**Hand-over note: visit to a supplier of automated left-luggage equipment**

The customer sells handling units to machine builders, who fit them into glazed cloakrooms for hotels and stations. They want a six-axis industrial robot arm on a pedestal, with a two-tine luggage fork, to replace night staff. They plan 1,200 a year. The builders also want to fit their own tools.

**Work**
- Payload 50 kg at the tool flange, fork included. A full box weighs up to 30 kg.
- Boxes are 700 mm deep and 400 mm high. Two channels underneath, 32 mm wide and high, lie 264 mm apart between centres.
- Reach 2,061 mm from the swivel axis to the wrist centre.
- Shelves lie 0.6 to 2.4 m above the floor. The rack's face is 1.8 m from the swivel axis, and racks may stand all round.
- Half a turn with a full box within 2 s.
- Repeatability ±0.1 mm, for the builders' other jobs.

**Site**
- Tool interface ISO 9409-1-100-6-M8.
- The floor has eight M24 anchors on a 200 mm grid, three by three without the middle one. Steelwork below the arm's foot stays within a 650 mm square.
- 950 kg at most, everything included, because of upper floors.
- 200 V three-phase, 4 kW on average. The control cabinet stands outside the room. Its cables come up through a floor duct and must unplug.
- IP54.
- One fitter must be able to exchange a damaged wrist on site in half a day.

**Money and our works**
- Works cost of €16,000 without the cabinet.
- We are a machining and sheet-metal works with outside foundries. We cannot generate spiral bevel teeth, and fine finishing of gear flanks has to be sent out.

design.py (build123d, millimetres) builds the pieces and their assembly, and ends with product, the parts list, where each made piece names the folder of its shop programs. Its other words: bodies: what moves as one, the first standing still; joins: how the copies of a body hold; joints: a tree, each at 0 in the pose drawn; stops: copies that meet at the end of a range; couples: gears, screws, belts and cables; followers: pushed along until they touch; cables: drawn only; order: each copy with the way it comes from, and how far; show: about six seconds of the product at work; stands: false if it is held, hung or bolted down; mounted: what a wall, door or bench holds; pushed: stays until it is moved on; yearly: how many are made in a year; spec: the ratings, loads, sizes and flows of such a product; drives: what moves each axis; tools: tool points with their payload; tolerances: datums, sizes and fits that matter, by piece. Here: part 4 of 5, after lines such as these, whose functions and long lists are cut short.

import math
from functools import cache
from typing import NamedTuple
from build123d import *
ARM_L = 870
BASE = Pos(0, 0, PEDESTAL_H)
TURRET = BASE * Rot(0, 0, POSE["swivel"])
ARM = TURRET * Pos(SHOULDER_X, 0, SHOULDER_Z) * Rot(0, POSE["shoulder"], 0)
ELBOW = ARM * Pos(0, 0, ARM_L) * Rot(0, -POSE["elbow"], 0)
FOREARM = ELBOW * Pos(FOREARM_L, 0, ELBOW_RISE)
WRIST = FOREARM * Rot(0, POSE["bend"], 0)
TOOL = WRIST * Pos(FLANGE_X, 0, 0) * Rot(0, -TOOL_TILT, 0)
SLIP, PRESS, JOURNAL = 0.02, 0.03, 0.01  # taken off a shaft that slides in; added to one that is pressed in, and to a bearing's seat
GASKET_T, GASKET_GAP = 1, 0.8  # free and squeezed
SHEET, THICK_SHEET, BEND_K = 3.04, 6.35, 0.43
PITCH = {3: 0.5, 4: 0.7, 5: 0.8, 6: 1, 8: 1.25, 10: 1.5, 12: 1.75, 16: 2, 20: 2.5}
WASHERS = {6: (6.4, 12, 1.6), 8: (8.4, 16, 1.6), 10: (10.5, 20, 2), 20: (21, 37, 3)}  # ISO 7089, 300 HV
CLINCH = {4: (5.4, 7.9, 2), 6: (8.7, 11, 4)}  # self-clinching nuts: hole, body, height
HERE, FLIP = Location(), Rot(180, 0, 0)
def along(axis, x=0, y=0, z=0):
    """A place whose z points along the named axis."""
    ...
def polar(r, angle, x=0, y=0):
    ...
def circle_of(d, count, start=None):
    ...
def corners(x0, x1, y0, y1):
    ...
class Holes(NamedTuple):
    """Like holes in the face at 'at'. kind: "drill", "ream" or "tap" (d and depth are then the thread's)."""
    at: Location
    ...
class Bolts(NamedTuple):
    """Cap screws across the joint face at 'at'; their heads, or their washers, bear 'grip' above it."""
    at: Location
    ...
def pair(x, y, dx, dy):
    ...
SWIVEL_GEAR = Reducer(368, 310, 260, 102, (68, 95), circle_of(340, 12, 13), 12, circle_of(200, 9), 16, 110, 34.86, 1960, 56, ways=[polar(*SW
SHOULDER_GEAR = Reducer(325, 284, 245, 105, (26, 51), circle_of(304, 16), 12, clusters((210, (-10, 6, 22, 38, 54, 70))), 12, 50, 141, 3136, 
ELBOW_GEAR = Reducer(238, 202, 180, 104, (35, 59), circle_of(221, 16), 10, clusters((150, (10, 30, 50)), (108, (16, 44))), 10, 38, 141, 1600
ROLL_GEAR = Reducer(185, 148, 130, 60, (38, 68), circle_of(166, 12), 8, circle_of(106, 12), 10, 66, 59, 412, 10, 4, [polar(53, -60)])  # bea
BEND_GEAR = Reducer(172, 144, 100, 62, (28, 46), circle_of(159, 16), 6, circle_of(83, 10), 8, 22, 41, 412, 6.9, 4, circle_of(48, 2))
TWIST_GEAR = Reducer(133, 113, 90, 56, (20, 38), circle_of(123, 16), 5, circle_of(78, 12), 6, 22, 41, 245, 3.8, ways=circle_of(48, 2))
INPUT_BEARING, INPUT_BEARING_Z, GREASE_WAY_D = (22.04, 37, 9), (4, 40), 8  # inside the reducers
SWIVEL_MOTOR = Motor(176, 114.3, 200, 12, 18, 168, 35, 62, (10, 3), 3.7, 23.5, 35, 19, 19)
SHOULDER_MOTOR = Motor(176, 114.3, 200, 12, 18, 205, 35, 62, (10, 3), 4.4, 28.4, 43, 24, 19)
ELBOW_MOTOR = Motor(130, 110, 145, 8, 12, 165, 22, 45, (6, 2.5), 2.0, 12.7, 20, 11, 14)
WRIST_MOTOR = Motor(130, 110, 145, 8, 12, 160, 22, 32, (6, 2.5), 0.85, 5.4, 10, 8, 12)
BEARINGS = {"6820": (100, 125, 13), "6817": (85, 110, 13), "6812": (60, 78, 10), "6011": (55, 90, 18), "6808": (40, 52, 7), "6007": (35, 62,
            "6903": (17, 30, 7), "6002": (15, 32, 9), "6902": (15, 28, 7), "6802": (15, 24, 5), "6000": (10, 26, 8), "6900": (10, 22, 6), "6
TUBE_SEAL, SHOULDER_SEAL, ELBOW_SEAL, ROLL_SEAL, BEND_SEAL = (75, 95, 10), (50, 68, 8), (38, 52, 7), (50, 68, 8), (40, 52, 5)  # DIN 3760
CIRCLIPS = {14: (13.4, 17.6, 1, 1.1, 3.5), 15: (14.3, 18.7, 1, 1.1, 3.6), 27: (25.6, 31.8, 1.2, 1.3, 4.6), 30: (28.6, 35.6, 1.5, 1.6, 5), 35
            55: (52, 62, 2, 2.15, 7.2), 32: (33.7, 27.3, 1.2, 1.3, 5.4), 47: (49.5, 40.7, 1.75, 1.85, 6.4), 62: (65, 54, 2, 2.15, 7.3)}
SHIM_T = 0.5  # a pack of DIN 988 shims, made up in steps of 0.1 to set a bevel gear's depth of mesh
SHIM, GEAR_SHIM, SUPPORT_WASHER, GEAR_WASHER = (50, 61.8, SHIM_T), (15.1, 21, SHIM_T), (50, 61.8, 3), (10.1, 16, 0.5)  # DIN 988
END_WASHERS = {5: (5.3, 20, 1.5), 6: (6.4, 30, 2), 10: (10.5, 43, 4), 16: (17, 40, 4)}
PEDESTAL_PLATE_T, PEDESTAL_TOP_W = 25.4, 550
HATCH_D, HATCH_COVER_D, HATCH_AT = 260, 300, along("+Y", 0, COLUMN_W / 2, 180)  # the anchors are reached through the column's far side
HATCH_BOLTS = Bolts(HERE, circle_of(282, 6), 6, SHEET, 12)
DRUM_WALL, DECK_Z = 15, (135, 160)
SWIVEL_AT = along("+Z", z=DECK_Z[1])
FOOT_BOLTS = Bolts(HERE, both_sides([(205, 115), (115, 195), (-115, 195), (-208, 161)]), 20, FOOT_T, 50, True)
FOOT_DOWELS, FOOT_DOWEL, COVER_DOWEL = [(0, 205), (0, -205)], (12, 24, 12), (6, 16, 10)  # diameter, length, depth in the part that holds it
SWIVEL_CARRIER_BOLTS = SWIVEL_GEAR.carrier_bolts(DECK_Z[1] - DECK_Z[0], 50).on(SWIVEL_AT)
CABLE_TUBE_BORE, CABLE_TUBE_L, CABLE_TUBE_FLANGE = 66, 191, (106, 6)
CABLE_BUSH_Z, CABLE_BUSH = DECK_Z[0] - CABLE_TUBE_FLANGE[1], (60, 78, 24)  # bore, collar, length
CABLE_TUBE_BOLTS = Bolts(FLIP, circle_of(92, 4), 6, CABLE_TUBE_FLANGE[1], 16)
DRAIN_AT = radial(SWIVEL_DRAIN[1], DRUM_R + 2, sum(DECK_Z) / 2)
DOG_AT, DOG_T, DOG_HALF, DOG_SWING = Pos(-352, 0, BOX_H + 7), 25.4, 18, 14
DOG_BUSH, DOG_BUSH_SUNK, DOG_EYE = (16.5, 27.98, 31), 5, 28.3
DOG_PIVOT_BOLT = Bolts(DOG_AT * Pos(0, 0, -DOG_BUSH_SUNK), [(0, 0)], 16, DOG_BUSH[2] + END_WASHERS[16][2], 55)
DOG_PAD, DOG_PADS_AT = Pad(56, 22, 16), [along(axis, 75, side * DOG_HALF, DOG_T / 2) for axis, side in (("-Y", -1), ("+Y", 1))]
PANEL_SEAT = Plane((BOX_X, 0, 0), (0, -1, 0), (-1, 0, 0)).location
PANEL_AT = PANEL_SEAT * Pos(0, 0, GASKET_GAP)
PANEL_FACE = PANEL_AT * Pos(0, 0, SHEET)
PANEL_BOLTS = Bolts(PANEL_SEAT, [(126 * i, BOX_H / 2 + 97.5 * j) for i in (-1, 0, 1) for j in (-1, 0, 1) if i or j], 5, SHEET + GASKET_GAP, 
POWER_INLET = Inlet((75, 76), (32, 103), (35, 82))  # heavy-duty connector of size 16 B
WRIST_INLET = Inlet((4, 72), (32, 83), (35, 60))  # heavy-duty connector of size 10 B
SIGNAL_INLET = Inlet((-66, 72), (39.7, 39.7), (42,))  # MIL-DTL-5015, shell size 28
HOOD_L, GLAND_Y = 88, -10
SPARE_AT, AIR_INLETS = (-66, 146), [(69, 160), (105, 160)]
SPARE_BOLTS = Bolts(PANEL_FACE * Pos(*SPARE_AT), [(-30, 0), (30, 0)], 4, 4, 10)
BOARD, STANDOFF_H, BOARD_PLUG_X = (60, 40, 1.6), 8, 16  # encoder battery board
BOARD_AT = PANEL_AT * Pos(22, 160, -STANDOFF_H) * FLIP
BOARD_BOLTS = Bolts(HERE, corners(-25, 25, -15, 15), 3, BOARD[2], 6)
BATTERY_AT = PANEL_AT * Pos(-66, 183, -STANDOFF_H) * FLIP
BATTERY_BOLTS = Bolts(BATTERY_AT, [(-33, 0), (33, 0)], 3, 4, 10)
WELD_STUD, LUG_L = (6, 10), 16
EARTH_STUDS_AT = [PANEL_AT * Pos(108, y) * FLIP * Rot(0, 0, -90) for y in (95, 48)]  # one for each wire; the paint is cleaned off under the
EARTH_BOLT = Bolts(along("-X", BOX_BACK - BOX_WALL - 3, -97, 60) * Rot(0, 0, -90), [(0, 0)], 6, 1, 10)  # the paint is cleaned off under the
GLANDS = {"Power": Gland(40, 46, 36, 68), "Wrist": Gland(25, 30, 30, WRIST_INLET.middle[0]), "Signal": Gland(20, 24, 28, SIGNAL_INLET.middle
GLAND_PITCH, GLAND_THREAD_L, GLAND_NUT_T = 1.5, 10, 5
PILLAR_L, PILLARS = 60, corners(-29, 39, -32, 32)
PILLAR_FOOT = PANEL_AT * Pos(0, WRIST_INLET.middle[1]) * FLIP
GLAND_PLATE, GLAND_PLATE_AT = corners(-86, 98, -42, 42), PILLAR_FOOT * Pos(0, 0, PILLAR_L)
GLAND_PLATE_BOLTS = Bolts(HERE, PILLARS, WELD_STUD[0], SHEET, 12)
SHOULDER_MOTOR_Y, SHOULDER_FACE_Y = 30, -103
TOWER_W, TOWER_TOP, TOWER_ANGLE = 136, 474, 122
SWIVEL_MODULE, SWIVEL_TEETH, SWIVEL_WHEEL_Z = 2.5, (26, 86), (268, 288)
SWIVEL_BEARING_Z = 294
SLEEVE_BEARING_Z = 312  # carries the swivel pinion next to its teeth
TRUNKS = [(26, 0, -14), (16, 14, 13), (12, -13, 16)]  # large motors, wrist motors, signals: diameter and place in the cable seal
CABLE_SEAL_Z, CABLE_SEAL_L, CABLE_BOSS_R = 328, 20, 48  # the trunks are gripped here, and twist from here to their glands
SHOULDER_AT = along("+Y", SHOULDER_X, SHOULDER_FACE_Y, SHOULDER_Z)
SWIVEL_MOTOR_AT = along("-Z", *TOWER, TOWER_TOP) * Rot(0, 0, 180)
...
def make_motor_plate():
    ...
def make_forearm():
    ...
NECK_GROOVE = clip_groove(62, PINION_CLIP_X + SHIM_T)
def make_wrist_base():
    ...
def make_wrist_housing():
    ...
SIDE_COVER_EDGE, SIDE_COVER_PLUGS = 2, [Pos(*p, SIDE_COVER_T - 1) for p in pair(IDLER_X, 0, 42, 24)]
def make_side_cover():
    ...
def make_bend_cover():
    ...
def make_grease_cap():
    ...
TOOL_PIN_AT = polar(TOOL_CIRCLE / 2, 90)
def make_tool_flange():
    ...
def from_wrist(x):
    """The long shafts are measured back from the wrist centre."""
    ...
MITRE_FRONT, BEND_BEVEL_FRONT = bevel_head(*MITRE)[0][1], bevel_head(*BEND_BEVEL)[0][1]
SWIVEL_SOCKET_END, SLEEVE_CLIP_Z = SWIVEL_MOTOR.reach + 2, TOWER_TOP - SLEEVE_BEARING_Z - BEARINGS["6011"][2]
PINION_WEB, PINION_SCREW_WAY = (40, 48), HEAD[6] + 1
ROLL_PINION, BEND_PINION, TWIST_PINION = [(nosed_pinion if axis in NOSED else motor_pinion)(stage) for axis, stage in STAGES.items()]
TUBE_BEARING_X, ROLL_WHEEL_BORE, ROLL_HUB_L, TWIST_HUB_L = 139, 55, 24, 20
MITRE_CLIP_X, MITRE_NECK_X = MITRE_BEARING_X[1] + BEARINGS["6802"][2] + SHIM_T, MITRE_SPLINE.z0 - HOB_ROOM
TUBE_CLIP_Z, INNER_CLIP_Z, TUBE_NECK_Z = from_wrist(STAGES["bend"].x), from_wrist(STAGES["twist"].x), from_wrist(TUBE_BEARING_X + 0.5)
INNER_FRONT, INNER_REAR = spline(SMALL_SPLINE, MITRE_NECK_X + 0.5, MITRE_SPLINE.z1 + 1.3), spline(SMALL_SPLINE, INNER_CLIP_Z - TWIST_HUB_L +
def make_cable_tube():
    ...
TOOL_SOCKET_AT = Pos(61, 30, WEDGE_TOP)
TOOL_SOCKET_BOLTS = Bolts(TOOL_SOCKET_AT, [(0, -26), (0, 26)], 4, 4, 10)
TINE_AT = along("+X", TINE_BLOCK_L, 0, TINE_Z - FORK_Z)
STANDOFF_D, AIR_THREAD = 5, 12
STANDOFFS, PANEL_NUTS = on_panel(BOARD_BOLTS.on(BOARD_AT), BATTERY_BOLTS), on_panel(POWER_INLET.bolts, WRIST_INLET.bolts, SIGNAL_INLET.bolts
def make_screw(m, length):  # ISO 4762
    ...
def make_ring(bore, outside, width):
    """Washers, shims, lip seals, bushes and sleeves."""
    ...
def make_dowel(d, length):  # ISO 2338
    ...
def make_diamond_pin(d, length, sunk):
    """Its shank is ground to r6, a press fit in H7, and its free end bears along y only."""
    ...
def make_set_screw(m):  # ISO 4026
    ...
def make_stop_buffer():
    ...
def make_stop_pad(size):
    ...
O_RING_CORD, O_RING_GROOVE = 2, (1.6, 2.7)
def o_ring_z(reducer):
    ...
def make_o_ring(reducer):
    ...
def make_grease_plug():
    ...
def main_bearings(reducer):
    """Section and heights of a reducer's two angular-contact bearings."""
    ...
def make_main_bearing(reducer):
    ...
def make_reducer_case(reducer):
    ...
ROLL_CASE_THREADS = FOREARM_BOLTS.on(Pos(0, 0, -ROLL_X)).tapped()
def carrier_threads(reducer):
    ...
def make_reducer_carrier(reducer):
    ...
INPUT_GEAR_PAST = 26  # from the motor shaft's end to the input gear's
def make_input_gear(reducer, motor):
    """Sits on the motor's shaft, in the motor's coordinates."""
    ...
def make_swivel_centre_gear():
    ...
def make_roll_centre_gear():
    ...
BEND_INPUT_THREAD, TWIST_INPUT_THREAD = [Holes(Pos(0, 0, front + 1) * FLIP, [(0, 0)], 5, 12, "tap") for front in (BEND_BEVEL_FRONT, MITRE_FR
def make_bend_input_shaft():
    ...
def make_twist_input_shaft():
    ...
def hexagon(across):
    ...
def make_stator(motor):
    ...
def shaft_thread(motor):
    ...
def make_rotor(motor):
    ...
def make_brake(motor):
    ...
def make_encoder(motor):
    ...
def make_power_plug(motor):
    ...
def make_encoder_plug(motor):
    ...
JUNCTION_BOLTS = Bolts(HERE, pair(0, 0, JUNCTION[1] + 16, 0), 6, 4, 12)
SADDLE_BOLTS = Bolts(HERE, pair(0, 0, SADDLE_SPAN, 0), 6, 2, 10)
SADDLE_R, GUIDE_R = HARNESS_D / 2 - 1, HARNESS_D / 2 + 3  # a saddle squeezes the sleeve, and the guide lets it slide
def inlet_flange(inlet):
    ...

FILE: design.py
def make_signal_gasket():
    with BuildPart() as part:
        pad(inlet_flange(SIGNAL_INLET), 0, GASKET_T, r=4)
        disc(*SIGNAL_INLET.cut, 0, GASKET_T, mode=Mode.SUBTRACT)
        machine(SIGNAL_INLET.bolts._replace(at=HERE).clear())
    return part.part


def make_signal_inlet():
    with BuildPart() as part:
        pad(inlet_flange(SIGNAL_INLET), GASKET_GAP, SIGNAL_INLET.bolts.grip, r=4)
        disc(SIGNAL_INLET.cut[0] - 1, -14, 14)
        machine(SIGNAL_INLET.bolts._replace(at=HERE).clear())
    return part.part


def make_signal_plug():
    with BuildPart() as part:
        lathe(Turning(steps(14, (48, 36), (42, 66), (26, HOOD_L))))
    return part.part


def make_air_inlet():
    with BuildPart() as part:
        lathe(Turning(steps(-14, (AIR_THREAD, 2), (14, 24))))
        pad(circle_of(22, 6), GASKET_GAP, 8)
    return part.part


def make_clinch_nut(m):
    hole, body, height = CLINCH[m]
    with BuildPart() as part:
        disc(body, 0, height, bore=m)
        disc(hole, -0.9, 0, bore=m)
    return part.part


def make_weld_stud():
    with BuildPart() as part:
        disc(WELD_STUD[0], 0, WELD_STUD[1])
    return part.part


PILLAR_THREADS = [Holes(at, [(0, 0)], WELD_STUD[0], WELD_STUD[1] + 2, "tap") for at in (FLIP, Pos(0, 0, PILLAR_L))]


def make_pillar():
    with BuildPart() as part:
        pad(hexagon(10), 0, PILLAR_L)
        machine(*PILLAR_THREADS)
    return part.part


def make_gland(name):
    gland, bore = GLANDS[name], TRUNKS[list(GLANDS).index(name)][0]
    with BuildPart() as part:
        disc(gland.m, -GLAND_THREAD_L, 0)
        turned([(0, 0), (gland.flats / 2 - 1, 0), (gland.flats / 2 - 1, gland.height, 4), (0, gland.height)])
        for z0, z1 in ((0, 5), (12, gland.height - 6)):  # body and cap nut
            pad(hexagon(gland.flats), z0, z1)
        disc(bore, -GLAND_THREAD_L, gland.height, mode=Mode.SUBTRACT)
    return part.part


def make_gland_nut(name):
    with BuildPart() as part:
        pad(hexagon(GLANDS[name].flats), 0, GLAND_NUT_T)
        disc(GLANDS[name].m, 0, GLAND_NUT_T, mode=Mode.SUBTRACT)
    return part.part


def make_earth_nut():  # ISO 7040
    with BuildPart() as part:
        pad(circle_of(11.5, 6), 0, 5.2)
        disc(9, 5.2, 7)
        disc(WELD_STUD[0], 0, 7, mode=Mode.SUBTRACT)
    return part.part


def make_earth_lug():  # DIN 46234
    with BuildPart() as part:
        disc(11, 0, EARTH_BOLT.grip, bore=6.5)
        pad(corners(4, LUG_L, -3, 3), 0, EARTH_BOLT.grip)
        disc(6, 10, LUG_L, along("+X", z=3.2))
    return part.part


def make_cable_seal():
    with BuildPart() as part:
        disc(CABLE_TUBE_BORE + 3.4, 0, CABLE_SEAL_L)  # free size
        disc(CABLE_TUBE_BORE + 16, CABLE_SEAL_L, CABLE_SEAL_L + 5)
        for d, x, y in TRUNKS:
            disc(d, 0, CABLE_SEAL_L + 5, Pos(x, y), mode=Mode.SUBTRACT)
    return part.part


def make_cable_bush():
    bore, collar, length = CABLE_BUSH
    with BuildPart() as part:
        turned([(bore / 2, length, 1.5), (bore / 2, -7, 6), (collar / 2, -7, 1), (collar / 2, 0), (CABLE_TUBE_BORE / 2 + PRESS, 0), (CABLE_TUBE_BORE / 2 + PRESS, length, 1)])
    return part.part


def make_air_inlet_nut():  # ISO 4035
    with BuildPart() as part:
        pad(circle_of(20.8, 6), 0, 6)
        disc(AIR_THREAD, 0, 6, mode=Mode.SUBTRACT)
    return part.part


# ================================================================ where everything stands
def point(at, x=0, y=0, z=0):
    return [round(v, 3) for v in (at * Pos(x, y, z)).position]


def way(at, x=0, y=0, z=1):
    return [round(v, 6) for v in ((at * Pos(x, y, z)).position - at.position).normalized()]


MESH = {}  # turns of each shaft for one turn of the shaft that it meshes with


def meshed(name, place, teeth, mate, mate_teeth, contact):
    """Turns a gear about its axis until a gap meets its mate's tooth at the pitch point."""
    local = [(at.inverse() * contact).position for at in (place, mate)]
    angles = [math.degrees(math.atan2(p.Y, p.X)) for p in local]
    tangents = [Vector(way(at, -p.Y, p.X, 0)) for at, p in zip((place, mate), local)]
    sense = round(tangents[0].dot(tangents[1]))
    MESH[name] = sense * mate_teeth / teeth
    return place * Rot(0, 0, angles[0] + (180 - sense * angles[1] * mate_teeth) / teeth)


SHAFTS = {"swivel input": TURRET * SWIVEL_AT, "shoulder rotor": TURRET * SHOULDER_MOTOR_AT, "elbow rotor": ELBOW * ELBOW_MOTOR_AT,
          "roll input": ELBOW * ROLL_AT, "bend input": FOREARM * along("-Y"), "twist input": WRIST * along("+X", CROSS_X)}
MOTORS = {"Swivel": (SWIVEL_MOTOR, "turret", TURRET * SWIVEL_MOTOR_AT), "Shoulder": (SHOULDER_MOTOR, "turret", TURRET * SHOULDER_MOTOR_AT),
          "Elbow": (ELBOW_MOTOR, "elbow housing", ELBOW * ELBOW_MOTOR_AT),
          **{axis.title(): (WRIST_MOTOR, "elbow housing", ELBOW * at) for axis, at in WRIST_MOTORS_AT.items()}}
# reducer, the places of its case and of its carrier, and the bodies of its case and of its carrier
REDUCERS = {"Swivel": (SWIVEL_GEAR, TURRET * SWIVEL_AT, BASE * SWIVEL_AT, "turret", "base"),
            "Shoulder": (SHOULDER_GEAR, TURRET * SHOULDER_AT, ARM * along("+Y", y=SHOULDER_FACE_Y), "turret", "lower arm"),
            "Elbow": (ELBOW_GEAR, ELBOW * ELBOW_AT, ARM * along("+Y", 0, ELBOW_FACE_Y, ARM_L), "elbow housing", "lower arm"),
            "Roll": (ROLL_GEAR, ELBOW * ROLL_AT, ELBOW * ROLL_AT, "forearm", "elbow housing"),
            "Bend": (BEND_GEAR, WRIST * BEND_AT, FOREARM * BEND_AT, "wrist", "forearm"),
            "Twist": (TWIST_GEAR, WRIST * TWIST_AT, WRIST * TWIST_AT, "wrist", "flange")}
MITRE_R, BEND_BEVEL_R = BEVEL_MODULE * MITRE[0] / 2, BEVEL_MODULE * BEND_BEVEL[0] / 2
for shaft, place, count, mate, mate_count, contact in [
    ("swivel rotor", TURRET * SWIVEL_MOTOR_AT, SWIVEL_TEETH[0], "swivel input", SWIVEL_TEETH[1], TURRET * Pos(*polar(SWIVEL_MODULE * SWIVEL_TEETH[1] / 2, TOWER_ANGLE))),
    ("bend tube", FOREARM * along("-X"), BEND_BEVEL[0], "bend input", BEND_BEVEL[0], FOREARM * Pos(-BEND_BEVEL_R, -BEND_BEVEL_R)),
    ("front cross shaft", WRIST * along("+Y", CROSS_X), MITRE[0], "twist input", MITRE[0], WRIST * Pos(CROSS_X + MITRE_R, MITRE_R)),
    ("idler", WRIST * along("+Y", IDLER_X), SIDE_TEETH, "front cross shaft", SIDE_TEETH, WRIST * Pos(1.5 * IDLER_X, 0)),
    ("rear cross shaft", WRIST * along("+Y"), SIDE_TEETH, "idler", SIDE_TEETH, WRIST * Pos(IDLER_X / 2, 0)),
    ("twist shaft", FOREARM * along("-X"), MITRE[0], "rear cross shaft", MITRE[0], FOREARM * Pos(-MITRE_R, MITRE_R)),
    *[(f"{axis} rotor", ELBOW * WRIST_MOTORS_AT[axis], stage.pinion, mate, stage.wheel, ELBOW * CASE_AT * Pos(*polar(SPUR_MODULE * stage.wheel / 2, stage.angle)))
      for (axis, stage), mate in zip(STAGES.items(), ("roll input", "bend tube", "twist shaft"))],
]:
    SHAFTS[shaft] = meshed(shaft, place, count, SHAFTS[mate], mate_count, contact)

PLACES, PIECES, SCREWS, JOINS = {}, {}, {}, []
BODIES = {name: [] for name in ("base", "turret", "lower arm", "elbow housing", "forearm", "wrist", "flange", "stop dog", *SHAFTS)}
WHITE, BLACK, STEEL = "#e9e9e4 paint", "#161618 paint", "steel"
GEAR_STEEL, SHEET_STEEL, ALUMINIUM = "case-hardening steel 16MnCr5", "steel DC01", "aluminium 6061-T6"


def stand(name, body, *places):
    """Adds copies of a piece to a body, and gives their names."""
    known = PLACES.setdefault(name, [])
    names = [f"{name}-{len(known) + k + 1}" for k in range(len(places))]
    known += places
    BODIES[body] += names
    return names


def place_of(copy):
    name, _, number = copy.rpartition("-")
    return PLACES[name][int(number) - 1]


def made(name, material, finish, body, *places):
    PIECES[name] = {"folder": name.lower().replace(" ", "_"), "material": material, "finish": finish}
    return stand(name, body, *places)


def threads_in(*cuts):
    return [{"male": False, "d": cut.d, "pitch": PITCH[cut.d], "from": point(cut.at, *p), "to": point(cut.at, *p, -cut.depth)} for cut in cuts for p in cut.points]


def bought(name, what, body, *places, tapped=None, **words):
    if tapped:
        words["threads"] = threads_in(tapped)
    PIECES[name] = {"bought": what, **words}
    return stand(name, body, *places)


def stud(m, length):
    return [{"male": True, "d": m, "pitch": PITCH[m], "from": [0, 0, 0], "to": [0, 0, -length]}]


def screwed(name, body, bolts, *frames, finish="blackened steel"):
    # class 12.9, set with medium thread lock, which also seals threads that run into a grease room; the list gives only the size
    SCREWS[name] = bolts.m, bolts.length
    places = [at * bolts.at * Pos(*p) for at in frames for p in bolts.points]
    if bolts.washer:
        bought(name.replace("screw", "washer"), f"ISO7089 M{bolts.m}", body, *[at * Pos(0, 0, bolts.grip) for at in places], finish="zinc steel")
    bought(name, f"ISO4762 M{bolts.m}x{bolts.length}", body, *[at * Pos(0, 0, bolts.head_z) for at in places], finish=finish)


def pressed(copies, into):
    JOINS.extend([copy, into, "press"] for copy in copies)


def bearing(name, size, at, outer, inner, sealed=True):
    """A ball bearing's two rings; outer and inner are (body, the copy that the ring is pressed to, or None where it slides in). Sealed ones are so on both sides."""
    for ring, (body, seat) in (("outer", outer), ("inner", inner)):
        listed = BEARINGS[size][0] <= 25
        placed = bought(f"{name} {ring} ring", f"BEARING {size}" if listed else f"deep-groove ball bearing {size}" + "-2RS" * sealed, body, at, material="bearing steel 100Cr6", finish=STEEL)
        if seat:
            pressed(placed, seat)


def on_shaft(shaft, z=0, flipped=False):
    """A shaft's body, and a place along it."""
    return shaft, SHAFTS[shaft] * Pos(0, 0, z) * (FLIP if flipped else HERE)


def circlip(name, size, body, at):
    bought(name, f"circlip DIN {471 if CIRCLIPS[size][0] < size else 472} {size}", body, at, flexible=True, material="spring steel", finish="blackened steel")


def shim(name, size, body, at):
    bought(name, "shim ring DIN 988 {:.0f} x {:.0f} x {:g}".format(*size), body, at, material="spring steel", finish=STEEL)


def dowels(name, size, body, into, at, points):
    # m6 in an H7 hole; drawn size on size
    pressed(bought(f"{name} dowel", "ISO2338 {}x{}".format(*size), body, *[at * Pos(*p, -size[2]) for p in points]), into)


def dowelled(name, size, body, into, at, points):
    """A round dowel locates, and a diamond pin clocks: it leaves the pitch of the two free."""
    (x0, y0), (x1, y1) = points
    turn = Rot(0, 0, math.degrees(math.atan2(y1 - y0, x1 - x0)))
    dowels(name, size, body, into, at, points[:1])
    pressed(bought(f"{name} diamond pin", "diamond locating pin {} x {}".format(*size), body, at * Pos(x1, y1, -size[2]) * turn, material="tool steel O1", finish=STEEL), into)


def end_screw(name, m, length, body, at, **words):
    """A screw and a large washer hold a gear or bush on a shaft's end."""
    bought(f"End washer M{m}", "shaft-end washer {} x {} x {}".format(*END_WASHERS[m]), body, at, material="steel C45", finish=STEEL)
    screwed(name, body, Bolts(HERE, [(0, 0)], m, END_WASHERS[m][2], length), at, **words)


# pedestal and links
made("Anchor plate", "mild steel S235", WHITE, "base", HERE)
made("Pedestal column", "mild steel S235", WHITE, "base", Pos(0, 0, PEDESTAL_PLATE_T))
made("Pedestal top", "mild steel S235", WHITE, "base", BASE)
JOINS += [["Anchor plate-1", "Pedestal column-1", "weld"], ["Pedestal top-1", "Pedestal column-1", "weld"]]  # MIG fillets
made("Hatch cover", SHEET_STEEL, WHITE, "base", place_of("Pedestal column-1") * HATCH_AT)
screwed("Hatch screw", "base", HATCH_BOLTS, *PLACES["Hatch cover"])
made("Base", "cast iron", WHITE, "base", BASE)
made("Turret", "ductile iron", WHITE, "turret", TURRET)
made("Lower arm", "ductile iron", WHITE, "lower arm", ARM)
# the A356 castings are heat-treated to T6 before they are machined
made("Elbow housing", "aluminium A356", WHITE, "elbow housing", ELBOW)
made("Motor plate", ALUMINIUM, WHITE, "elbow housing", ELBOW * MOTOR_PLATE_AT)
made("Forearm", "aluminium A356", WHITE, "forearm", ELBOW * CASE_AT)
made("Wrist base", "aluminium A356", WHITE, "forearm", FOREARM)
made("Wrist housing", "aluminium A356", WHITE, "wrist", WRIST)
made("Side cover", ALUMINIUM, WHITE, "wrist", WRIST * SIDE_COVER_AT)
BEND_COVER_AT, FLANGE = WRIST * BEND_AT * Pos(0, 0, BEND_GEAR.flange[1]), WRIST * TWIST_AT * FLIP
made("Bend cover", ALUMINIUM, WHITE, "wrist", BEND_COVER_AT)
made("Grease cap", SHEET_STEEL, WHITE, "wrist", BEND_COVER_AT * GREASE_CAP_BOLTS.at)
made("Tool flange", "steel C45", "zinc steel", "flange", FLANGE)
made("Cable tube", "steel C45", "blackened steel", "base", BASE * Pos(0, 0, DECK_Z[0]))
dowelled("Foot", FOOT_DOWEL, "base", "Pedestal top-1", BASE, FOOT_DOWELS)
dowels("Cover", COVER_DOWEL, "elbow housing", "Elbow housing-1", ELBOW * MOTOR_PLATE_AT * MOTOR_PLATE_BOLTS.at, [(x, -y) for x, y in MOTOR_PLATE_DOWELS])
dowelled("Cover", COVER_DOWEL, "wrist", "Wrist housing-1", WRIST * SIDE_COVER_AT, SIDE_COVER_DOWELS)
pressed(bought("Cable bush", "polyamide cable bushing 66 with a rounded mouth", "base", BASE * Pos(0, 0, CABLE_BUSH_Z), material="PA6", finish="black plastic"), "Cable tube-1")
pressed(bought("Cable seal", "split sealing insert 66 for three cables", "turret", TURRET * Pos(0, 0, CABLE_SEAL_Z), material="rubber NBR", finish="black rubber"), "Turret-1")
screwed("Foot screw", "base", FOOT_BOLTS, BASE)
screwed("Cable tube screw", "base", CABLE_TUBE_BOLTS, BASE * Pos(0, 0, DECK_Z[0]))
screwed("Motor plate screw", "elbow housing", MOTOR_PLATE_BOLTS, ELBOW * MOTOR_PLATE_AT)
screwed("Neck screw", "forearm", NECK_BOLTS, FOREARM, finish=WHITE)
# the spigot locates the wrist, and a dowel in a radial slot only clocks it
dowels("Neck", NECK_DOWEL, "forearm", "Forearm-1", FOREARM * NECK_BOLTS.at, [(0, NECK_DOWEL_R)])
screwed("Side cover screw", "wrist", SIDE_COVER_BOLTS, WRIST * SIDE_COVER_AT, finish=WHITE)
screwed("Grease cap screw", "wrist", GREASE_CAP_BOLTS, BEND_COVER_AT, finish=WHITE)
for body, frame, ports in (("turret", TURRET, TURRET_PLUGS), ("elbow housing", ELBOW, ELBOW_PLUGS), ("wrist", WRIST * SIDE_COVER_AT, SIDE_COVER_PLUGS), ("lower arm", ARM, ARM_PLUGS)):
    bought("Grease plug", "collar screw plug M10 x 1.5 with hexagon socket, precoated with thread sealant", body, *[frame * at for at in ports], material="steel C45", finish="zinc steel", threads=stud(10, 8))
# where a head has no room, a set screw with thread sealant is the grease plug
for body, frame, at in zip(("forearm", "wrist", "wrist", "flange"), (FOREARM, BEND_COVER_AT, WRIST, FLANGE), (*BEND_PORTS, *TWIST_PORTS)):
    bought("Wrist grease plug", "ISO4026 M6x6", body, frame * at, finish="zinc steel")
bought("Drain plug", "ISO4026 M10x10", "base", BASE * DRAIN_AT, finish="zinc steel")
bought("Roll inlet plug", "ISO4026 M10x10", "elbow housing", ELBOW * ROLL_INLET_AT, finish="zinc steel")
bought("Roll outlet plug", "ISO4026 M8x8", "forearm", ELBOW * CASE_AT * ROLL_OUTLET_AT, finish="zinc steel")

# stops
made("Stop dog", "alloy steel 42CrMo4", WHITE, "stop dog", BASE * DOG_AT)
bought("Dog bush", "hardened spacer bush 16 x 28 x 31", "base", BASE * DOG_PIVOT_BOLT.at, material="bearing steel 100Cr6", finish=STEEL)
end_screw("Dog screw", DOG_PIVOT_BOLT.m, DOG_PIVOT_BOLT.length, "base", BASE * DOG_PIVOT_BOLT.at * Pos(0, 0, DOG_BUSH[2]), finish=WHITE)
bought("Stop buffer", "urethane stop buffer {} x {}, 90 Shore A, with a steel stud M10".format(*STOP_BUFFER), "lower arm", *[ARM * at for at in STOP_BUFFERS_AT],
       finish="black rubber", grams=120, threads=stud(*BUFFER_STUD))
for name, size, body, frame, places in (("Dog pad", DOG_PAD, "stop dog", BASE * DOG_AT, DOG_PADS_AT), ("Elbow pad", ELBOW_PAD, "lower arm", ARM, ELBOW_PADS_AT)):
    bought(name, "urethane stop pad {} x {} x {}, 90 Shore A, on a steel sole".format(*size), body, *[frame * at for at in places], finish="black rubber", grams=round(math.prod(size) / 500))
    screwed("Stop screw", body, size.bolts, *PLACES[name])

# reducers and motors; the flat joints of the grease rooms (carriers, motors, motor plate, forearm, covers, cable tube) get liquid gasket, which is not drawn
UNIT = {}
for axis, (reducer, case_at, carrier_at, case_body, carrier_body) in REDUCERS.items():
    UNIT[axis] = f"{'hollow ' * (axis in ('Swivel', 'Roll'))}cycloidal reducer {reducer.rated} N m, ratio {reducer.ratio}, with main {'and input ' * (axis in ('Bend', 'Twist'))}bearings and output seal"
    shares = (520, 420) if reducer.lid else (330, 610)  # grams of case and carrier in each kilogram
    bought(f"{axis} reducer case", UNIT[axis], case_body, case_at, tapped=ROLL_CASE_THREADS if axis == "Roll" else None, material="alloy steel 42CrMo4", finish=WHITE, grams=round(shares[0] * reducer.kg))
    bought(f"{axis} reducer carrier", UNIT[axis], carrier_body, carrier_at, tapped=None if axis == "Bend" else carrier_threads(reducer), material="alloy steel 42CrMo4", finish=STEEL, grams=round(shares[1] * reducer.kg))
    bought(f"{axis} main bearing", UNIT[axis], case_body, *[case_at * Pos(0, 0, z) for z in main_bearings(reducer)[1]], material="bearing steel 100Cr6", finish=STEEL)
    if axis in ("Bend", "Twist"):
        bought(f"{axis} input bearing", UNIT[axis], carrier_body, *[carrier_at * Pos(0, 0, z) for z in INPUT_BEARING_Z], material="bearing steel 100Cr6", finish=STEEL)
    if axis != "Roll":
        bought(f"{axis} O-ring", f"ORING {reducer.pilot - 2 * O_RING_GROOVE[0]:g}x{O_RING_CORD}", case_body, case_at * Pos(0, 0, o_ring_z(reducer)), material="rubber NBR")
for axis, shaft, threads in (("Swivel", "swivel input", None), ("Shoulder", "shoulder rotor", None), ("Elbow", "elbow rotor", None),
                             ("Roll", "roll input", None), ("Bend", "bend input", BEND_INPUT_THREAD), ("Twist", "twist input", TWIST_INPUT_THREAD)):
    bought(f"{axis} reducer input", UNIT[axis], *on_shaft(shaft), tapped=threads, material=GEAR_STEEL, finish=STEEL)
for axis, (motor, body, at) in MOTORS.items():
    what = f"{axis.lower()} AC servo motor 200 V {motor.kw} kW {motor.torque} N m, with shaft seal, absolute encoder and 24 V brake {motor.brake} N m"
    bought(f"{axis} stator", what, body, at, finish=BLACK, grams=round(600 * motor.kg))
    bought(f"{axis} rotor", what, *on_shaft(f"{axis.lower()} rotor"), tapped=shaft_thread(motor), material="steel C45", finish=STEEL, grams=round(250 * motor.kg))
    bought(f"{axis} brake", what, body, at, finish=STEEL, grams=round(120 * motor.kg))
    bought(f"{axis} encoder", what, body, at, finish=BLACK, grams=250)
    bought(f"{axis} power plug", what, body, at, finish=BLACK, grams=110)
    bought(f"{axis} encoder plug", what, body, at, finish=BLACK, grams=40)
screwed("Swivel case screw", "turret", SWIVEL_CASE_BOLTS, TURRET, finish=WHITE)
screwed("Swivel carrier screw", "base", SWIVEL_CARRIER_BOLTS, BASE)
screwed("Shoulder case screw", "turret", SHOULDER_CASE_BOLTS, TURRET)
screwed("Shoulder carrier screw", "lower arm", SHOULDER_CARRIER_BOLTS, ARM, finish=WHITE)
screwed("Elbow case screw", "elbow housing", ELBOW_CASE_BOLTS, ELBOW, finish=WHITE)
screwed("Elbow carrier screw", "lower arm", ELBOW_CARRIER_BOLTS, ARM, finish=WHITE)
screwed("Roll carrier screw", "elbow housing", ROLL_CARRIER_BOLTS, ELBOW)
screwed("Forearm screw", "forearm", FOREARM_BOLTS, ELBOW * CASE_AT, finish=WHITE)
screwed("Bend carrier screw", "forearm", BEND_CARRIER_BOLTS, FOREARM * BEND_AT)
screwed("Bend case screw", "wrist", BEND_CASE_BOLTS, WRIST * BEND_AT, finish=WHITE)
screwed("Twist case screw", "wrist", TWIST_CASE_BOLTS, WRIST)
screwed("Flange screw", "flange", FLANGE_BOLTS, FLANGE)
screwed("Swivel motor screw", "turret", SWIVEL_MOTOR_BOLTS, TURRET)
screwed("Shoulder motor screw", "turret", SHOULDER_MOTOR_BOLTS, TURRET)
screwed("Elbow motor screw", "elbow housing", ELBOW_MOTOR_BOLTS, ELBOW)
screwed("Wrist motor screw", "elbow housing", WRIST_MOTOR_BOLTS, ELBOW * MOTOR_PLATE_AT)
# a lip seal's rubber jacket is 0.3 over its bore; drawn size on size
# the two that run at motor speed are of fluororubber
for name, size, rubber, body, at, seat in (("Tube lip seal", TUBE_SEAL, "NBR", "turret", TURRET * Pos(0, 0, TUBE_SEAL_Z + TUBE_SEAL[2]), "Turret-1"),
                                           ("Shoulder lip seal", SHOULDER_SEAL, "FKM", "turret", TURRET * SHOULDER_MOTOR_AT * Pos(0, 0, SEAL_DEPTH), "Turret-1"),
                                           ("Elbow lip seal", ELBOW_SEAL, "FKM", "elbow housing", ELBOW * ELBOW_MOTOR_AT * Pos(0, 0, SEAL_DEPTH), "Elbow housing-1"),
                                           ("Roll lip seal", ROLL_SEAL, "NBR", "forearm", ELBOW * CASE_AT * Pos(0, 0, ROLL_SEAL_X + ROLL_SEAL[2]), "Forearm-1"),
                                           ("Bend lip seal", BEND_SEAL, "NBR", "wrist", WRIST * along("-Y", y=BEND_SEAL_Y), "Wrist housing-1")):
    pressed(bought(name, "shaft seal DIN 3760 {} x {} x {}".format(*size), body, at * FLIP, material=f"rubber {rubber}", finish="black rubber"), seat)

# gear trains
made("Swivel wheel", GEAR_STEEL, STEEL, *on_shaft("swivel input", SWIVEL_WHEEL_Z[0] - DECK_Z[1]))
bearing("Centre gear bearing", "6820", TURRET * Pos(0, 0, SWIVEL_BEARING_Z), ("turret", None), ("swivel input", "Swivel reducer input-1"))
bearing("Deck bearing", "6817", BASE * SWIVEL_AT, ("base", None), ("swivel input", "Swivel reducer input-1"))  # carries the centre gear's weight
for axis in ("Swivel", "Roll", "Bend", "Twist"):
    made(f"{axis} pinion", GEAR_STEEL, STEEL, *on_shaft(f"{axis.lower()} rotor"))
end_screw("Swivel pinion screw", 10, 25, *on_shaft("swivel rotor", SWIVEL_SOCKET_END))
bearing("Sleeve bearing", "6011", on_shaft("swivel rotor", TOWER_TOP - SLEEVE_BEARING_Z, True)[1], ("turret", None), ("swivel rotor", "Swivel pinion-1"))
circlip("Sleeve circlip", 55, *on_shaft("swivel rotor", SLEEVE_CLIP_Z, True))
screwed("Shoulder input screw", "shoulder rotor", Bolts(HERE, [(0, 0)], 10, SHOULDER_MOTOR.reach + INPUT_GEAR_PAST, 45), SHAFTS["shoulder rotor"])
screwed("Elbow input screw", "elbow rotor", Bolts(HERE, [(0, 0)], 6, ELBOW_MOTOR.reach + INPUT_GEAR_PAST, 40), SHAFTS["elbow rotor"])
for axis in NOSED:
    rotor, at = on_shaft(f"{axis} rotor", PINION_NOSE_X - MOTOR_PLATE_X[0])
    screwed(f"{axis.title()} pinion screw", rotor, Bolts(HERE, [(0, 0)], 6, PINION_WEB[1], 30), SHAFTS[rotor])
    bearing("Pinion nose bearing", "6903", at, ("elbow housing", None), (rotor, f"{axis.title()} pinion-1"))
end_screw("Twist pinion screw", 6, 20, *on_shaft("twist rotor", TWIST_PINION.teeth.z1))
made("Roll wheel", GEAR_STEEL, STEEL, *on_shaft("roll input", STAGES["roll"].x - ROLL_X))
circlip("Roll wheel circlip", ROLL_WHEEL_BORE, *on_shaft("roll input", STAGES["roll"].x - ROLL_X, True))
bearing("Roll input bearing", "6812", on_shaft("roll input", ROLL_BEARING_X - ROLL_X)[1], ("elbow housing", None), ("roll input", "Roll reducer input-1"))
made("Roll spacer", ALUMINIUM, "aluminium", "elbow housing", ELBOW * CASE_AT)
bearing("Roll front bearing", "6812", on_shaft("roll input", ROLL_FRONT_BEARING_X - ROLL_X)[1], ("forearm", None), ("roll input", "Roll reducer input-1"), sealed=False)

# the long shafts; their splines slide as the forearm grows 0.3 more than they do when warm
made("Bend tube", "alloy steel 42CrMo4", STEEL, *on_shaft("bend tube"))

made("Bend wheel", GEAR_STEEL, STEEL, *on_shaft("bend tube", TUBE_CLIP_Z, True))
circlip("Bend wheel circlip", 27, *on_shaft("bend tube", TUBE_CLIP_Z))
bearing("Tube bearing", "6806", on_shaft("bend tube", from_wrist(TUBE_BEARING_X + BEARINGS["6806"][2]))[1], ("roll input", None), ("bend tube", "Bend tube-1"))
bearing("Nose bearing", "6906", on_shaft("bend tube", NOSE_BEARING_X)[1], ("forearm", None), ("bend tube", "Bend tube-1"))
circlip("Tube circlip", 30, *on_shaft("bend tube", NOSE_BEARING_X, True))
made("Nose spacer", ALUMINIUM, "aluminium", "forearm", FOREARM * along("-X"))
circlip("Nose circlip", 47, "forearm", FOREARM * along("+X", -NOSE_CLIP_X))
made("Twist shaft", "alloy steel 42CrMo4", STEEL, *on_shaft("twist shaft"))
made("Twist wheel", GEAR_STEEL, STEEL, *on_shaft("twist shaft", INNER_CLIP_Z, True))
circlip("Twist wheel circlip", 14, *on_shaft("twist shaft", INNER_CLIP_Z))
bearing("Shaft rear bearing", "6900", on_shaft("twist shaft", INNER_REAR.z1)[1], ("elbow housing", None), ("twist shaft", "Twist shaft-1"))

# the wrist's input shafts; shims that move from one side of the bearings to the other set their bevels
made("Bend bevel pinion", GEAR_STEEL, STEEL, *on_shaft("bend tube"))
for z in PINION_BEARING_X:
    bearing("Pinion bearing", "6007", on_shaft("bend tube", z)[1], ("forearm", None), ("bend tube", "Bend bevel pinion-1"))
made("Bearing spacer", ALUMINIUM, "aluminium", "forearm", FOREARM * along("-X"))
circlip("Bevel pinion circlip", 35, *on_shaft("bend tube", PINION_CLIP_X))
shim("Support washer", SUPPORT_WASHER, "forearm", FOREARM * along("-X", -PINION_LEDGE))
for z in (PINION_BEARING_X[0] - SHIM_T, PINION_CLIP_X):
    shim("Shim", SHIM, "forearm", FOREARM * along("-X", -z))
circlip("Neck circlip", 62, "forearm", FOREARM * along("-X", -NECK_GROOVE[1]))
made("Mitre shaft", GEAR_STEEL, STEEL, *on_shaft("twist shaft"))
for name, size, z in zip(("Shaft front bearing", "Mitre shaft bearing"), ("6902", "6802"), MITRE_BEARING_X):
    bearing(name, size, on_shaft("twist shaft", z)[1], ("bend tube", None), ("twist shaft", "Mitre shaft-1"))
for z in (MITRE_BEARING_X[0], MITRE_CLIP_X):
    shim("Gear shim", GEAR_SHIM, *on_shaft("twist shaft", z - SHIM_T))
circlip("Mitre shaft circlip", 15, *on_shaft("twist shaft", MITRE_CLIP_X))
for name, shaft, front, end in (("Bend bevel wheel", "bend input", BEND_BEVEL_FRONT, BEND_WHEEL_END), ("Mitre gear", "twist input", MITRE_FRONT, MITRE_END)):
    made(name, GEAR_STEEL, STEEL, *on_shaft(shaft))
    shim("Gear shim", GEAR_SHIM, *on_shaft(shaft, end))
    end_screw("Gear end screw", 5, 12, *on_shaft(shaft, front, True))

# the side train
pressed(made("Trunnion", "alloy steel 42CrMo4", STEEL, "forearm", FOREARM * along("+Y")), "Wrist base-1")
for shaft, link in (("rear cross shaft", "forearm"), ("front cross shaft", "wrist")):
    [copy] = made("Cross shaft", GEAR_STEEL, STEEL, *on_shaft(shaft))
    made("Side gear", GEAR_STEEL, STEEL, *on_shaft(shaft))
    shim("Gear shim", GEAR_SHIM, *on_shaft(shaft, CROSS_BEARING_Y - SHIM_T))
    shim("Gear washer", GEAR_WASHER, *on_shaft(shaft, SIDE_GEAR_Y[1]))
    bearing("Cross bearing", "6002", on_shaft(shaft, CROSS_BEARING_Y)[1], (link, None), (shaft, copy))
    bearing("Cover bearing", "6000", on_shaft(shaft, COVER_BEARING_Y)[1], ("wrist", None), (shaft, copy))
circlip("Cross bearing circlip", 32, "forearm", on_shaft("rear cross shaft", CROSS_BEARING_Y, True)[1])
circlip("Cross bearing circlip", 32, "wrist", on_shaft("front cross shaft", CROSS_HUB_Y)[1])
bearing("Support bearing", "6808", WRIST * along("+Y", y=SUPPORT_BEARING_Y), ("wrist", None), ("forearm", "Trunnion-1"))
bought("Keeper washer", "large washer ISO 7093 {} x {} x {}".format(*KEEPER_WASHER), "wrist", *[WRIST * KEEPER_BOLTS.at * Pos(*p) for p in KEEPER_BOLTS.points], material="mild steel S235", finish="zinc steel")
screwed("Keeper screw", "wrist", KEEPER_BOLTS, WRIST)
made("Idler gear", GEAR_STEEL, STEEL, *on_shaft("idler"))
for z in (IDLER_BEARING_Y, COVER_BEARING_Y):
    bearing("Idler bearing", "608", on_shaft("idler", z)[1], ("wrist", None), ("idler", "Idler gear-1"))

# fork tool
made("Tool adapter", ALUMINIUM, "aluminium", "flange", TOOL * ADAPTER_AT)
made("Tool wedge", ALUMINIUM, "aluminium", "flange", TOOL)
made("Fork plate", ALUMINIUM, "aluminium", "flange", TOOL)
made("Tine block", ALUMINIUM, "aluminium", "flange", *[TOOL * at for at in TINE_BLOCKS_AT])
made("Tine", "alloy steel 42CrMo4", "nickel steel", "flange", *[at * TINE_AT for at in PLACES["Tine block"]])
pressed(bought("Tool dowel", "ISO2338 8x16", "flange", FLANGE * Pos(*TOOL_PIN_AT, TOOL_FLANGE_T - 8)), "Tool flange-1")
bought("Box sensor", "photoelectric sensor amplifier 24 V 2 W", "flange", TOOL * SENSOR_AT, finish=BLACK, grams=140)
bought("Sensor head", "diffuse photoelectric sensor head 24 V, range 300", "flange", TOOL * SENSOR_HEAD_AT, finish=BLACK, grams=25)
bought("Tool socket", "conduit connector box 24 V 4 A", "flange", TOOL * TOOL_SOCKET_AT, finish=BLACK, grams=120)
screwed("Adapter screw", "flange", ADAPTER_BOLTS, TOOL * ADAPTER_AT)
screwed("Wedge screw", "flange", WEDGE_BOLTS, TOOL * ADAPTER_AT)
screwed("Fork screw", "flange", FORK_BOLTS, TOOL)
screwed("Tine block screw", "flange", TINE_BLOCK_BOLTS, *PLACES["Tine block"])
screwed("Tine screw", "flange", TINE_BOLT, *PLACES["Tine block"])
screwed("Sensor screw", "flange", SENSOR_BOLTS, TOOL)
screwed("Sensor screw", "flange", SENSOR_HEAD_BOLTS, TOOL)
screwed("Tool socket screw", "flange", TOOL_SOCKET_BOLTS, TOOL)

# connector plate
made("Connector plate", SHEET_STEEL, "#77797b paint", "base", BASE * PANEL_AT)
made("Panel gasket", "rubber NBR", "black rubber", "base", BASE * PANEL_SEAT)
for name, inlet, what, finish, grams in (
        ("Power inlet", POWER_INLET, "keyed heavy-duty connector 16 B with latched hood, 500 V, 6 x 70 A (140 A peak), 3 x 40 A (80 A peak) and earth", "#a9abab paint", 320),
        ("Inlet", WRIST_INLET, "keyed heavy-duty connector 10 B with latched hood, 400 V, 24 x 16 A (32 A peak) and earth", "#8b8e92 paint", 220),
        ("Signal inlet", SIGNAL_INLET, "keyed round connector MIL-DTL-5015 28-21, 37 x 13 A", BLACK, 110)):
    at = BASE * inlet.bolts.at
    bought(name, what, "base", at, finish="#55585c paint", grams=grams)
    bought(f"{name} gasket", f"flange gasket for the {name.lower()}", "base", at, material="rubber NBR", finish="black rubber")
    bought(f"{name} hood", what, "base", at, finish=finish, grams=grams)
    screwed("Inlet screw", "base", inlet.bolts, BASE)
# the fork uses neither the spare socket nor air: their wires and hoses up the arm are left out
bought("Spare socket", "capped spare socket for user signals", "base", BASE * SPARE_BOLTS.at, finish=BLACK, grams=60)
bought("Air inlet", "plugged bulkhead air fitting M12", "base", *[BASE * PANEL_FACE * Pos(*p) for p in AIR_INLETS], material="brass C360", finish="brass",
       threads=stud(AIR_THREAD, 14))
bought("Socket gasket", "flange gasket for the spare socket", "base", *PLACES["Spare socket"], material="rubber NBR", finish="black rubber")
bought("Sealing washer", "sealing washer 12 x 18 x 1", "base", *PLACES["Air inlet"], material="rubber NBR", finish="black rubber")
bought("Air inlet nut", "ISO4035 M12", "base", *[BASE * PANEL_AT * Pos(*p) * FLIP for p in AIR_INLETS])
made("Battery board", "FR4", "green plastic", "base", BASE * BOARD_AT)
bought("Standoff", f"weld bush ISO 13918 IT M3, {STANDOFF_D} x {STANDOFF_H}", "base", *[BASE * PANEL_AT * Pos(*p) * FLIP for p in STANDOFFS],
       tapped=Holes(Pos(0, 0, STANDOFF_H), [(0, 0)], 3, STANDOFF_H - 1, "tap"), material="mild steel S235", finish=STEEL)
bought("Backup battery", "encoder backup pack, primary cells 3.6 V 8 Ah, fused, in its holder", "base", BASE * BATTERY_AT, finish=BLACK, grams=80)
pressed(bought("Panel nut", "CLINCH M4", "base", *[BASE * PANEL_AT * Pos(*p) * FLIP for p in PANEL_NUTS]), "Connector plate-1")
for name, places in (("Earth stud", EARTH_STUDS_AT), ("Pillar stud", [PILLAR_FOOT * Pos(*p) for p in PILLARS])):
    bought(name, "weld stud ISO 13918 PT M{} x {}".format(*WELD_STUD), "base", *[BASE * at for at in places], material="mild steel S235", finish=STEEL,
           threads=stud(WELD_STUD[0], -WELD_STUD[1]))
JOINS += [[f"{name}-{k + 1}", "Connector plate-1", "weld"] for name in ("Standoff", "Earth stud", "Pillar stud") for k in range(len(PLACES[name]))]  # stud welds leave no hole past the gasket
bought("Earth lug", "ring terminal DIN 46234 6-10", "base", *PLACES["Earth stud"], BASE * EARTH_BOLT.at, material="copper", finish="zinc steel")
bought("Earth nut", "ISO7040 M6", "base", *[at * Pos(0, 0, EARTH_BOLT.grip) for at in PLACES["Earth stud"]])
screwed("Earth screw", "base", EARTH_BOLT, BASE)
bought("Pillar", f"hexagon spacer M{WELD_STUD[0]} x {PILLAR_L}, tapped at both ends", "base", *PLACES["Pillar stud"], material="free-cutting steel 11SMnPb30", finish="zinc steel", threads=threads_in(*PILLAR_THREADS))
made("Gland plate", SHEET_STEEL, "zinc steel", "base", BASE * GLAND_PLATE_AT)
screwed("Gland plate screw", "base", GLAND_PLATE_BOLTS, BASE * GLAND_PLATE_AT)
for name, gland in GLANDS.items():
    at, thread = BASE * GLAND_PLATE_AT * Pos(gland.x, 0), {"d": gland.m, "pitch": GLAND_PITCH, "from": [0, 0, 0]}
    bought(f"{name} gland", f"strain-relief cable gland M{gland.m} x {GLAND_PITCH}", "base", at * Pos(0, 0, SHEET), material="brass C360", finish="nickel steel",
           threads=[{"male": True, **thread, "to": [0, 0, -GLAND_THREAD_L]}])
    bought(f"{name} gland nut", f"gland lock nut M{gland.m} x {GLAND_PITCH}", "base", at * FLIP, material="brass C360", finish="nickel steel",
           threads=[{"male": False, **thread, "to": [0, 0, GLAND_NUT_T]}])
screwed("Panel screw", "base", PANEL_BOLTS, BASE)
screwed("Inlet screw", "base", SPARE_BOLTS, BASE)
screwed("Holder screw", "base", BATTERY_BOLTS, BASE)
screwed("Board screw", "base", BOARD_BOLTS, BASE * BOARD_AT)

# harness brackets, with the saddle or junction block that each one carries
for name, bracket, body, places, under in (("Outrigger", OUTRIGGER, "turret", [TURRET * OUTRIGGER_AT], False), ("Arm cable plate", ARM_PLATE, "lower arm", [ARM * at for at in ARM_PLATES_AT], False),
                                           ("Elbow bracket", ELBOW_BRACKET, "elbow housing", [ELBOW * ELBOW_BRACKET_AT], True),
                                           ("Junction post", JUNCTION_POST, "turret", [TURRET * JUNCTION_POST_AT], False), ("Side post", SIDE_POST, "elbow housing", [ELBOW * SIDE_POST_AT], False),
                                           ("Top guide", TOP_GUIDE, "elbow housing", [ELBOW * TOP_GUIDE_AT], True)):
    thin = bracket.t == SHEET
    made(name, SHEET_STEEL if thin else "mild steel S235", BLACK, body, *places)
    screwed("Bracket screw" if thin else f"{name} screw", body, fixing(bracket, HERE), *places)
    carried = [on_bracket(bracket, at, under) for at in places]
    for k, at in enumerate(carried if thin else [], 1):
        nuts = [at * Pos(*p, -SHEET) * FLIP for p in pair(0, 0, math.dist(*bracket.nuts), 0)]
        pressed(bought("Bracket nut", "CLINCH M6", body, *nuts), f"{name}-{k}")
    if name.endswith("post"):
        bought("Junction block", "harness connector block with keyed plugs, 250 V 70 A (140 A peak)", body, *carried, finish=BLACK, grams=450)
        screwed("Junction screw", body, JUNCTION_BOLTS, *carried)
    else:
        if bracket is ELBOW_BRACKET:
            bought("Guide saddle", f"polyamide sliding cable guide {2 * GUIDE_R:g} with rounded mouths", body, *carried, material="PA6", finish="black plastic")
        else:
            bought("Saddle", f"two-hole cable saddle {2 * SADDLE_R:g}", body, *carried, material="steel DC01", finish="zinc steel")
        screwed("Saddle screw", body, SADDLE_BOLTS, *carried)


def copies(name, piece=None):
    """A piece at each of its places; screws are made from their listed size."""
    piece = piece or make_screw(*SCREWS[name])
    return [at * piece for at in PLACES[name]]


if __name__ == "__main__":
    assembly = Compound(children=[
        *copies("Anchor plate", make_anchor_plate()),  # Anchor plate
        *copies("Pedestal column", make_pedestal_column()),  # Pedestal column
        *copies("Pedestal top", make_pedestal_top()),  # Pedestal top
        *copies("Hatch cover", make_hatch_cover()),  # Hatch cover
        *copies("Hatch screw"),  # Hatch screw
        *copies("Base", make_base()),  # Base
        *copies("Turret", make_turret()),  # Turret
        *copies("Lower arm", make_lower_arm()),  # Lower arm
        *copies("Elbow housing", make_elbow_housing()),  # Elbow housing
        *copies("Motor plate", make_motor_plate()),  # Motor plate
        *copies("Forearm", make_forearm()),  # Forearm
        *copies("Wrist base", make_wrist_base()),  # Wrist base
        *copies("Wrist housing", make_wrist_housing()),  # Wrist housing
        *copies("Side cover", make_side_cover()),  # Side cover
        *copies("Bend cover", make_bend_cover()),  # Bend cover
        *copies("Grease cap", make_grease_cap()),  # Grease cap
        *copies("Tool flange", make_tool_flange()),  # Tool flange
        *copies("Cable tube", make_cable_tube()),  # Cable tube
        *copies("Foot dowel", make_dowel(*FOOT_DOWEL[:2])),  # Foot dowel
        *copies("Foot diamond pin", make_diamond_pin(*FOOT_DOWEL)),  # Foot diamond pin
        *copies("Cover dowel", make_dowel(*COVER_DOWEL[:2])),  # Cover dowel
        *copies("Cover diamond pin", make_diamond_pin(*COVER_DOWEL)),  # Cover diamond pin
        *copies("Cable bush", make_cable_bush()),  # Cable bush
        *copies("Cable seal", make_cable_seal()),  # Cable seal
        *copies("Foot washer", make_ring(*WASHERS[20])),  # Foot washer
        *copies("Foot screw"),  # Foot screw
        *copies("Cable tube screw"),  # Cable tube screw
        *copies("Motor plate screw"),  # Motor plate screw
        *copies("Neck washer", make_ring(*WASHERS[6])),  # Neck washer
        *copies("Neck screw"),  # Neck screw
        *copies("Neck dowel", make_dowel(*NECK_DOWEL[:2])),  # Neck dowel
        *copies("Side cover screw"),  # Side cover screw
        *copies("Grease cap screw"),  # Grease cap screw
        *copies("Grease plug", make_grease_plug()),  # Grease plug
        *copies("Wrist grease plug", make_set_screw(6)),  # Wrist grease plug
        *copies("Drain plug", make_set_screw(10)),  # Drain plug
        *copies("Roll inlet plug", make_set_screw(10)),  # Roll inlet plug
        *copies("Roll outlet plug", make_set_screw(8)),  # Roll outlet plug
        *copies("Stop dog", make_stop_dog()),  # Stop dog
        *copies("Dog bush", make_ring(*DOG_BUSH)),  # Dog bush
        *copies("End washer M16", make_ring(*END_WASHERS[16])),  # End washer M16
        *copies("Dog screw"),  # Dog screw
        *copies("Stop buffer", make_stop_buffer()),  # Stop buffer
        *copies("Dog pad", make_stop_pad(DOG_PAD)),  # Dog pad
        *copies("Stop screw"),  # Stop screw
        *copies("Elbow pad", make_stop_pad(ELBOW_PAD)),  # Elbow pad
        *copies("Swivel reducer case", make_reducer_case(SWIVEL_GEAR)),  # Swivel reducer case
        *copies("Swivel reducer carrier", make_reducer_carrier(SWIVEL_GEAR)),  # Swivel reducer carrier
        *copies("Swivel main bearing", make_main_bearing(SWIVEL_GEAR)),  # Swivel main bearing
        *copies("Swivel O-ring", make_o_ring(SWIVEL_GEAR)),  # Swivel O-ring
        *copies("Shoulder reducer case", make_reducer_case(SHOULDER_GEAR)),  # Shoulder reducer case
        *copies("Shoulder reducer carrier", make_reducer_carrier(SHOULDER_GEAR)),  # Shoulder reducer carrier
        *copies("Shoulder main bearing", make_main_bearing(SHOULDER_GEAR)),  # Shoulder main bearing
        *copies("Shoulder O-ring", make_o_ring(SHOULDER_GEAR)),  # Shoulder O-ring
        *copies("Elbow reducer case", make_reducer_case(ELBOW_GEAR)),  # Elbow reducer case
        *copies("Elbow reducer carrier", make_reducer_carrier(ELBOW_GEAR)),  # Elbow reducer carrier
        *copies("Elbow main bearing", make_main_bearing(ELBOW_GEAR)),  # Elbow main bearing
        *copies("Elbow O-ring", make_o_ring(ELBOW_GEAR)),  # Elbow O-ring
        *copies("Roll reducer case", make_reducer_case(ROLL_GEAR)),  # Roll reducer case
        *copies("Roll reducer carrier", make_reducer_carrier(ROLL_GEAR)),  # Roll reducer carrier
        *copies("Roll main bearing", make_main_bearing(ROLL_GEAR)),  # Roll main bearing
        *copies("Bend reducer case", make_reducer_case(BEND_GEAR)),  # Bend reducer case
        *copies("Bend reducer carrier", make_reducer_carrier(BEND_GEAR)),  # Bend reducer carrier
        *copies("Bend main bearing", make_main_bearing(BEND_GEAR)),  # Bend main bearing
        *copies("Bend input bearing", make_ring(*INPUT_BEARING)),  # Bend input bearing
        *copies("Bend O-ring", make_o_ring(BEND_GEAR)),  # Bend O-ring
        *copies("Twist reducer case", make_reducer_case(TWIST_GEAR)),  # Twist reducer case
        *copies("Twist reducer carrier", make_reducer_carrier(TWIST_GEAR)),  # Twist reducer carrier
        *copies("Twist main bearing", make_main_bearing(TWIST_GEAR)),  # Twist main bearing
        *copies("Twist input bearing", make_ring(*INPUT_BEARING)),  # Twist input bearing
        *copies("Twist O-ring", make_o_ring(TWIST_GEAR)),  # Twist O-ring
        *copies("Swivel reducer input", make_swivel_centre_gear()),  # Swivel reducer input
        *copies("Shoulder reducer input", make_input_gear(SHOULDER_GEAR, SHOULDER_MOTOR)),  # Shoulder reducer input
        *copies("Elbow reducer input", make_input_gear(ELBOW_GEAR, ELBOW_MOTOR)),  # Elbow reducer input
        *copies("Roll reducer input", make_roll_centre_gear()),  # Roll reducer input
        *copies("Bend reducer input", make_bend_input_shaft()),  # Bend reducer input
        *copies("Twist reducer input", make_twist_input_shaft()),  # Twist reducer input
        *copies("Swivel stator", make_stator(SWIVEL_MOTOR)),  # Swivel stator
        *copies("Swivel rotor", make_rotor(SWIVEL_MOTOR)),  # Swivel rotor
        *copies("Swivel brake", make_brake(SWIVEL_MOTOR)),  # Swivel brake
        *copies("Swivel encoder", make_encoder(SWIVEL_MOTOR)),  # Swivel encoder
        *copies("Swivel power plug", make_power_plug(SWIVEL_MOTOR)),  # Swivel power plug
        *copies("Swivel encoder plug", make_encoder_plug(SWIVEL_MOTOR)),  # Swivel encoder plug
        *copies("Shoulder stator", make_stator(SHOULDER_MOTOR)),  # Shoulder stator

        *copies("Shoulder rotor", make_rotor(SHOULDER_MOTOR)),  # Shoulder rotor
        *copies("Shoulder brake", make_brake(SHOULDER_MOTOR)),  # Shoulder brake
        *copies("Shoulder encoder", make_encoder(SHOULDER_MOTOR)),  # Shoulder encoder
        *copies("Shoulder power plug", make_power_plug(SHOULDER_MOTOR)),  # Shoulder power plug
        *copies("Shoulder encoder plug", make_encoder_plug(SHOULDER_MOTOR)),  # Shoulder encoder plug
        *copies("Elbow stator", make_stator(ELBOW_MOTOR)),  # Elbow stator
        *copies("Elbow rotor", make_rotor(ELBOW_MOTOR)),  # Elbow rotor
        *copies("Elbow brake", make_brake(ELBOW_MOTOR)),  # Elbow brake
        *copies("Elbow encoder", make_encoder(ELBOW_MOTOR)),  # Elbow encoder
        *copies("Elbow power plug", make_power_plug(ELBOW_MOTOR)),  # Elbow power plug
        *copies("Elbow encoder plug", make_encoder_plug(ELBOW_MOTOR)),  # Elbow encoder plug
        *copies("Roll stator", make_stator(WRIST_MOTOR)),  # Roll stator
        *copies("Roll rotor", make_rotor(WRIST_MOTOR)),  # Roll rotor
        *copies("Roll brake", make_brake(WRIST_MOTOR)),  # Roll brake
        *copies("Roll encoder", make_encoder(WRIST_MOTOR)),  # Roll encoder
        *copies("Roll power plug", make_power_plug(WRIST_MOTOR)),  # Roll power plug
        *copies("Roll encoder plug", make_encoder_plug(WRIST_MOTOR)),  # Roll encoder plug
        *copies("Bend stator", make_stator(WRIST_MOTOR)),  # Bend stator
        *copies("Bend rotor", make_rotor(WRIST_MOTOR)),  # Bend rotor
        *copies("Bend brake", make_brake(WRIST_MOTOR)),  # Bend brake
        *copies("Bend encoder", make_encoder(WRIST_MOTOR)),  # Bend encoder
        *copies("Bend power plug", make_power_plug(WRIST_MOTOR)),  # Bend power plug
        *copies("Bend encoder plug", make_encoder_plug(WRIST_MOTOR)),  # Bend encoder plug
        *copies("Twist stator", make_stator(WRIST_MOTOR)),  # Twist stator
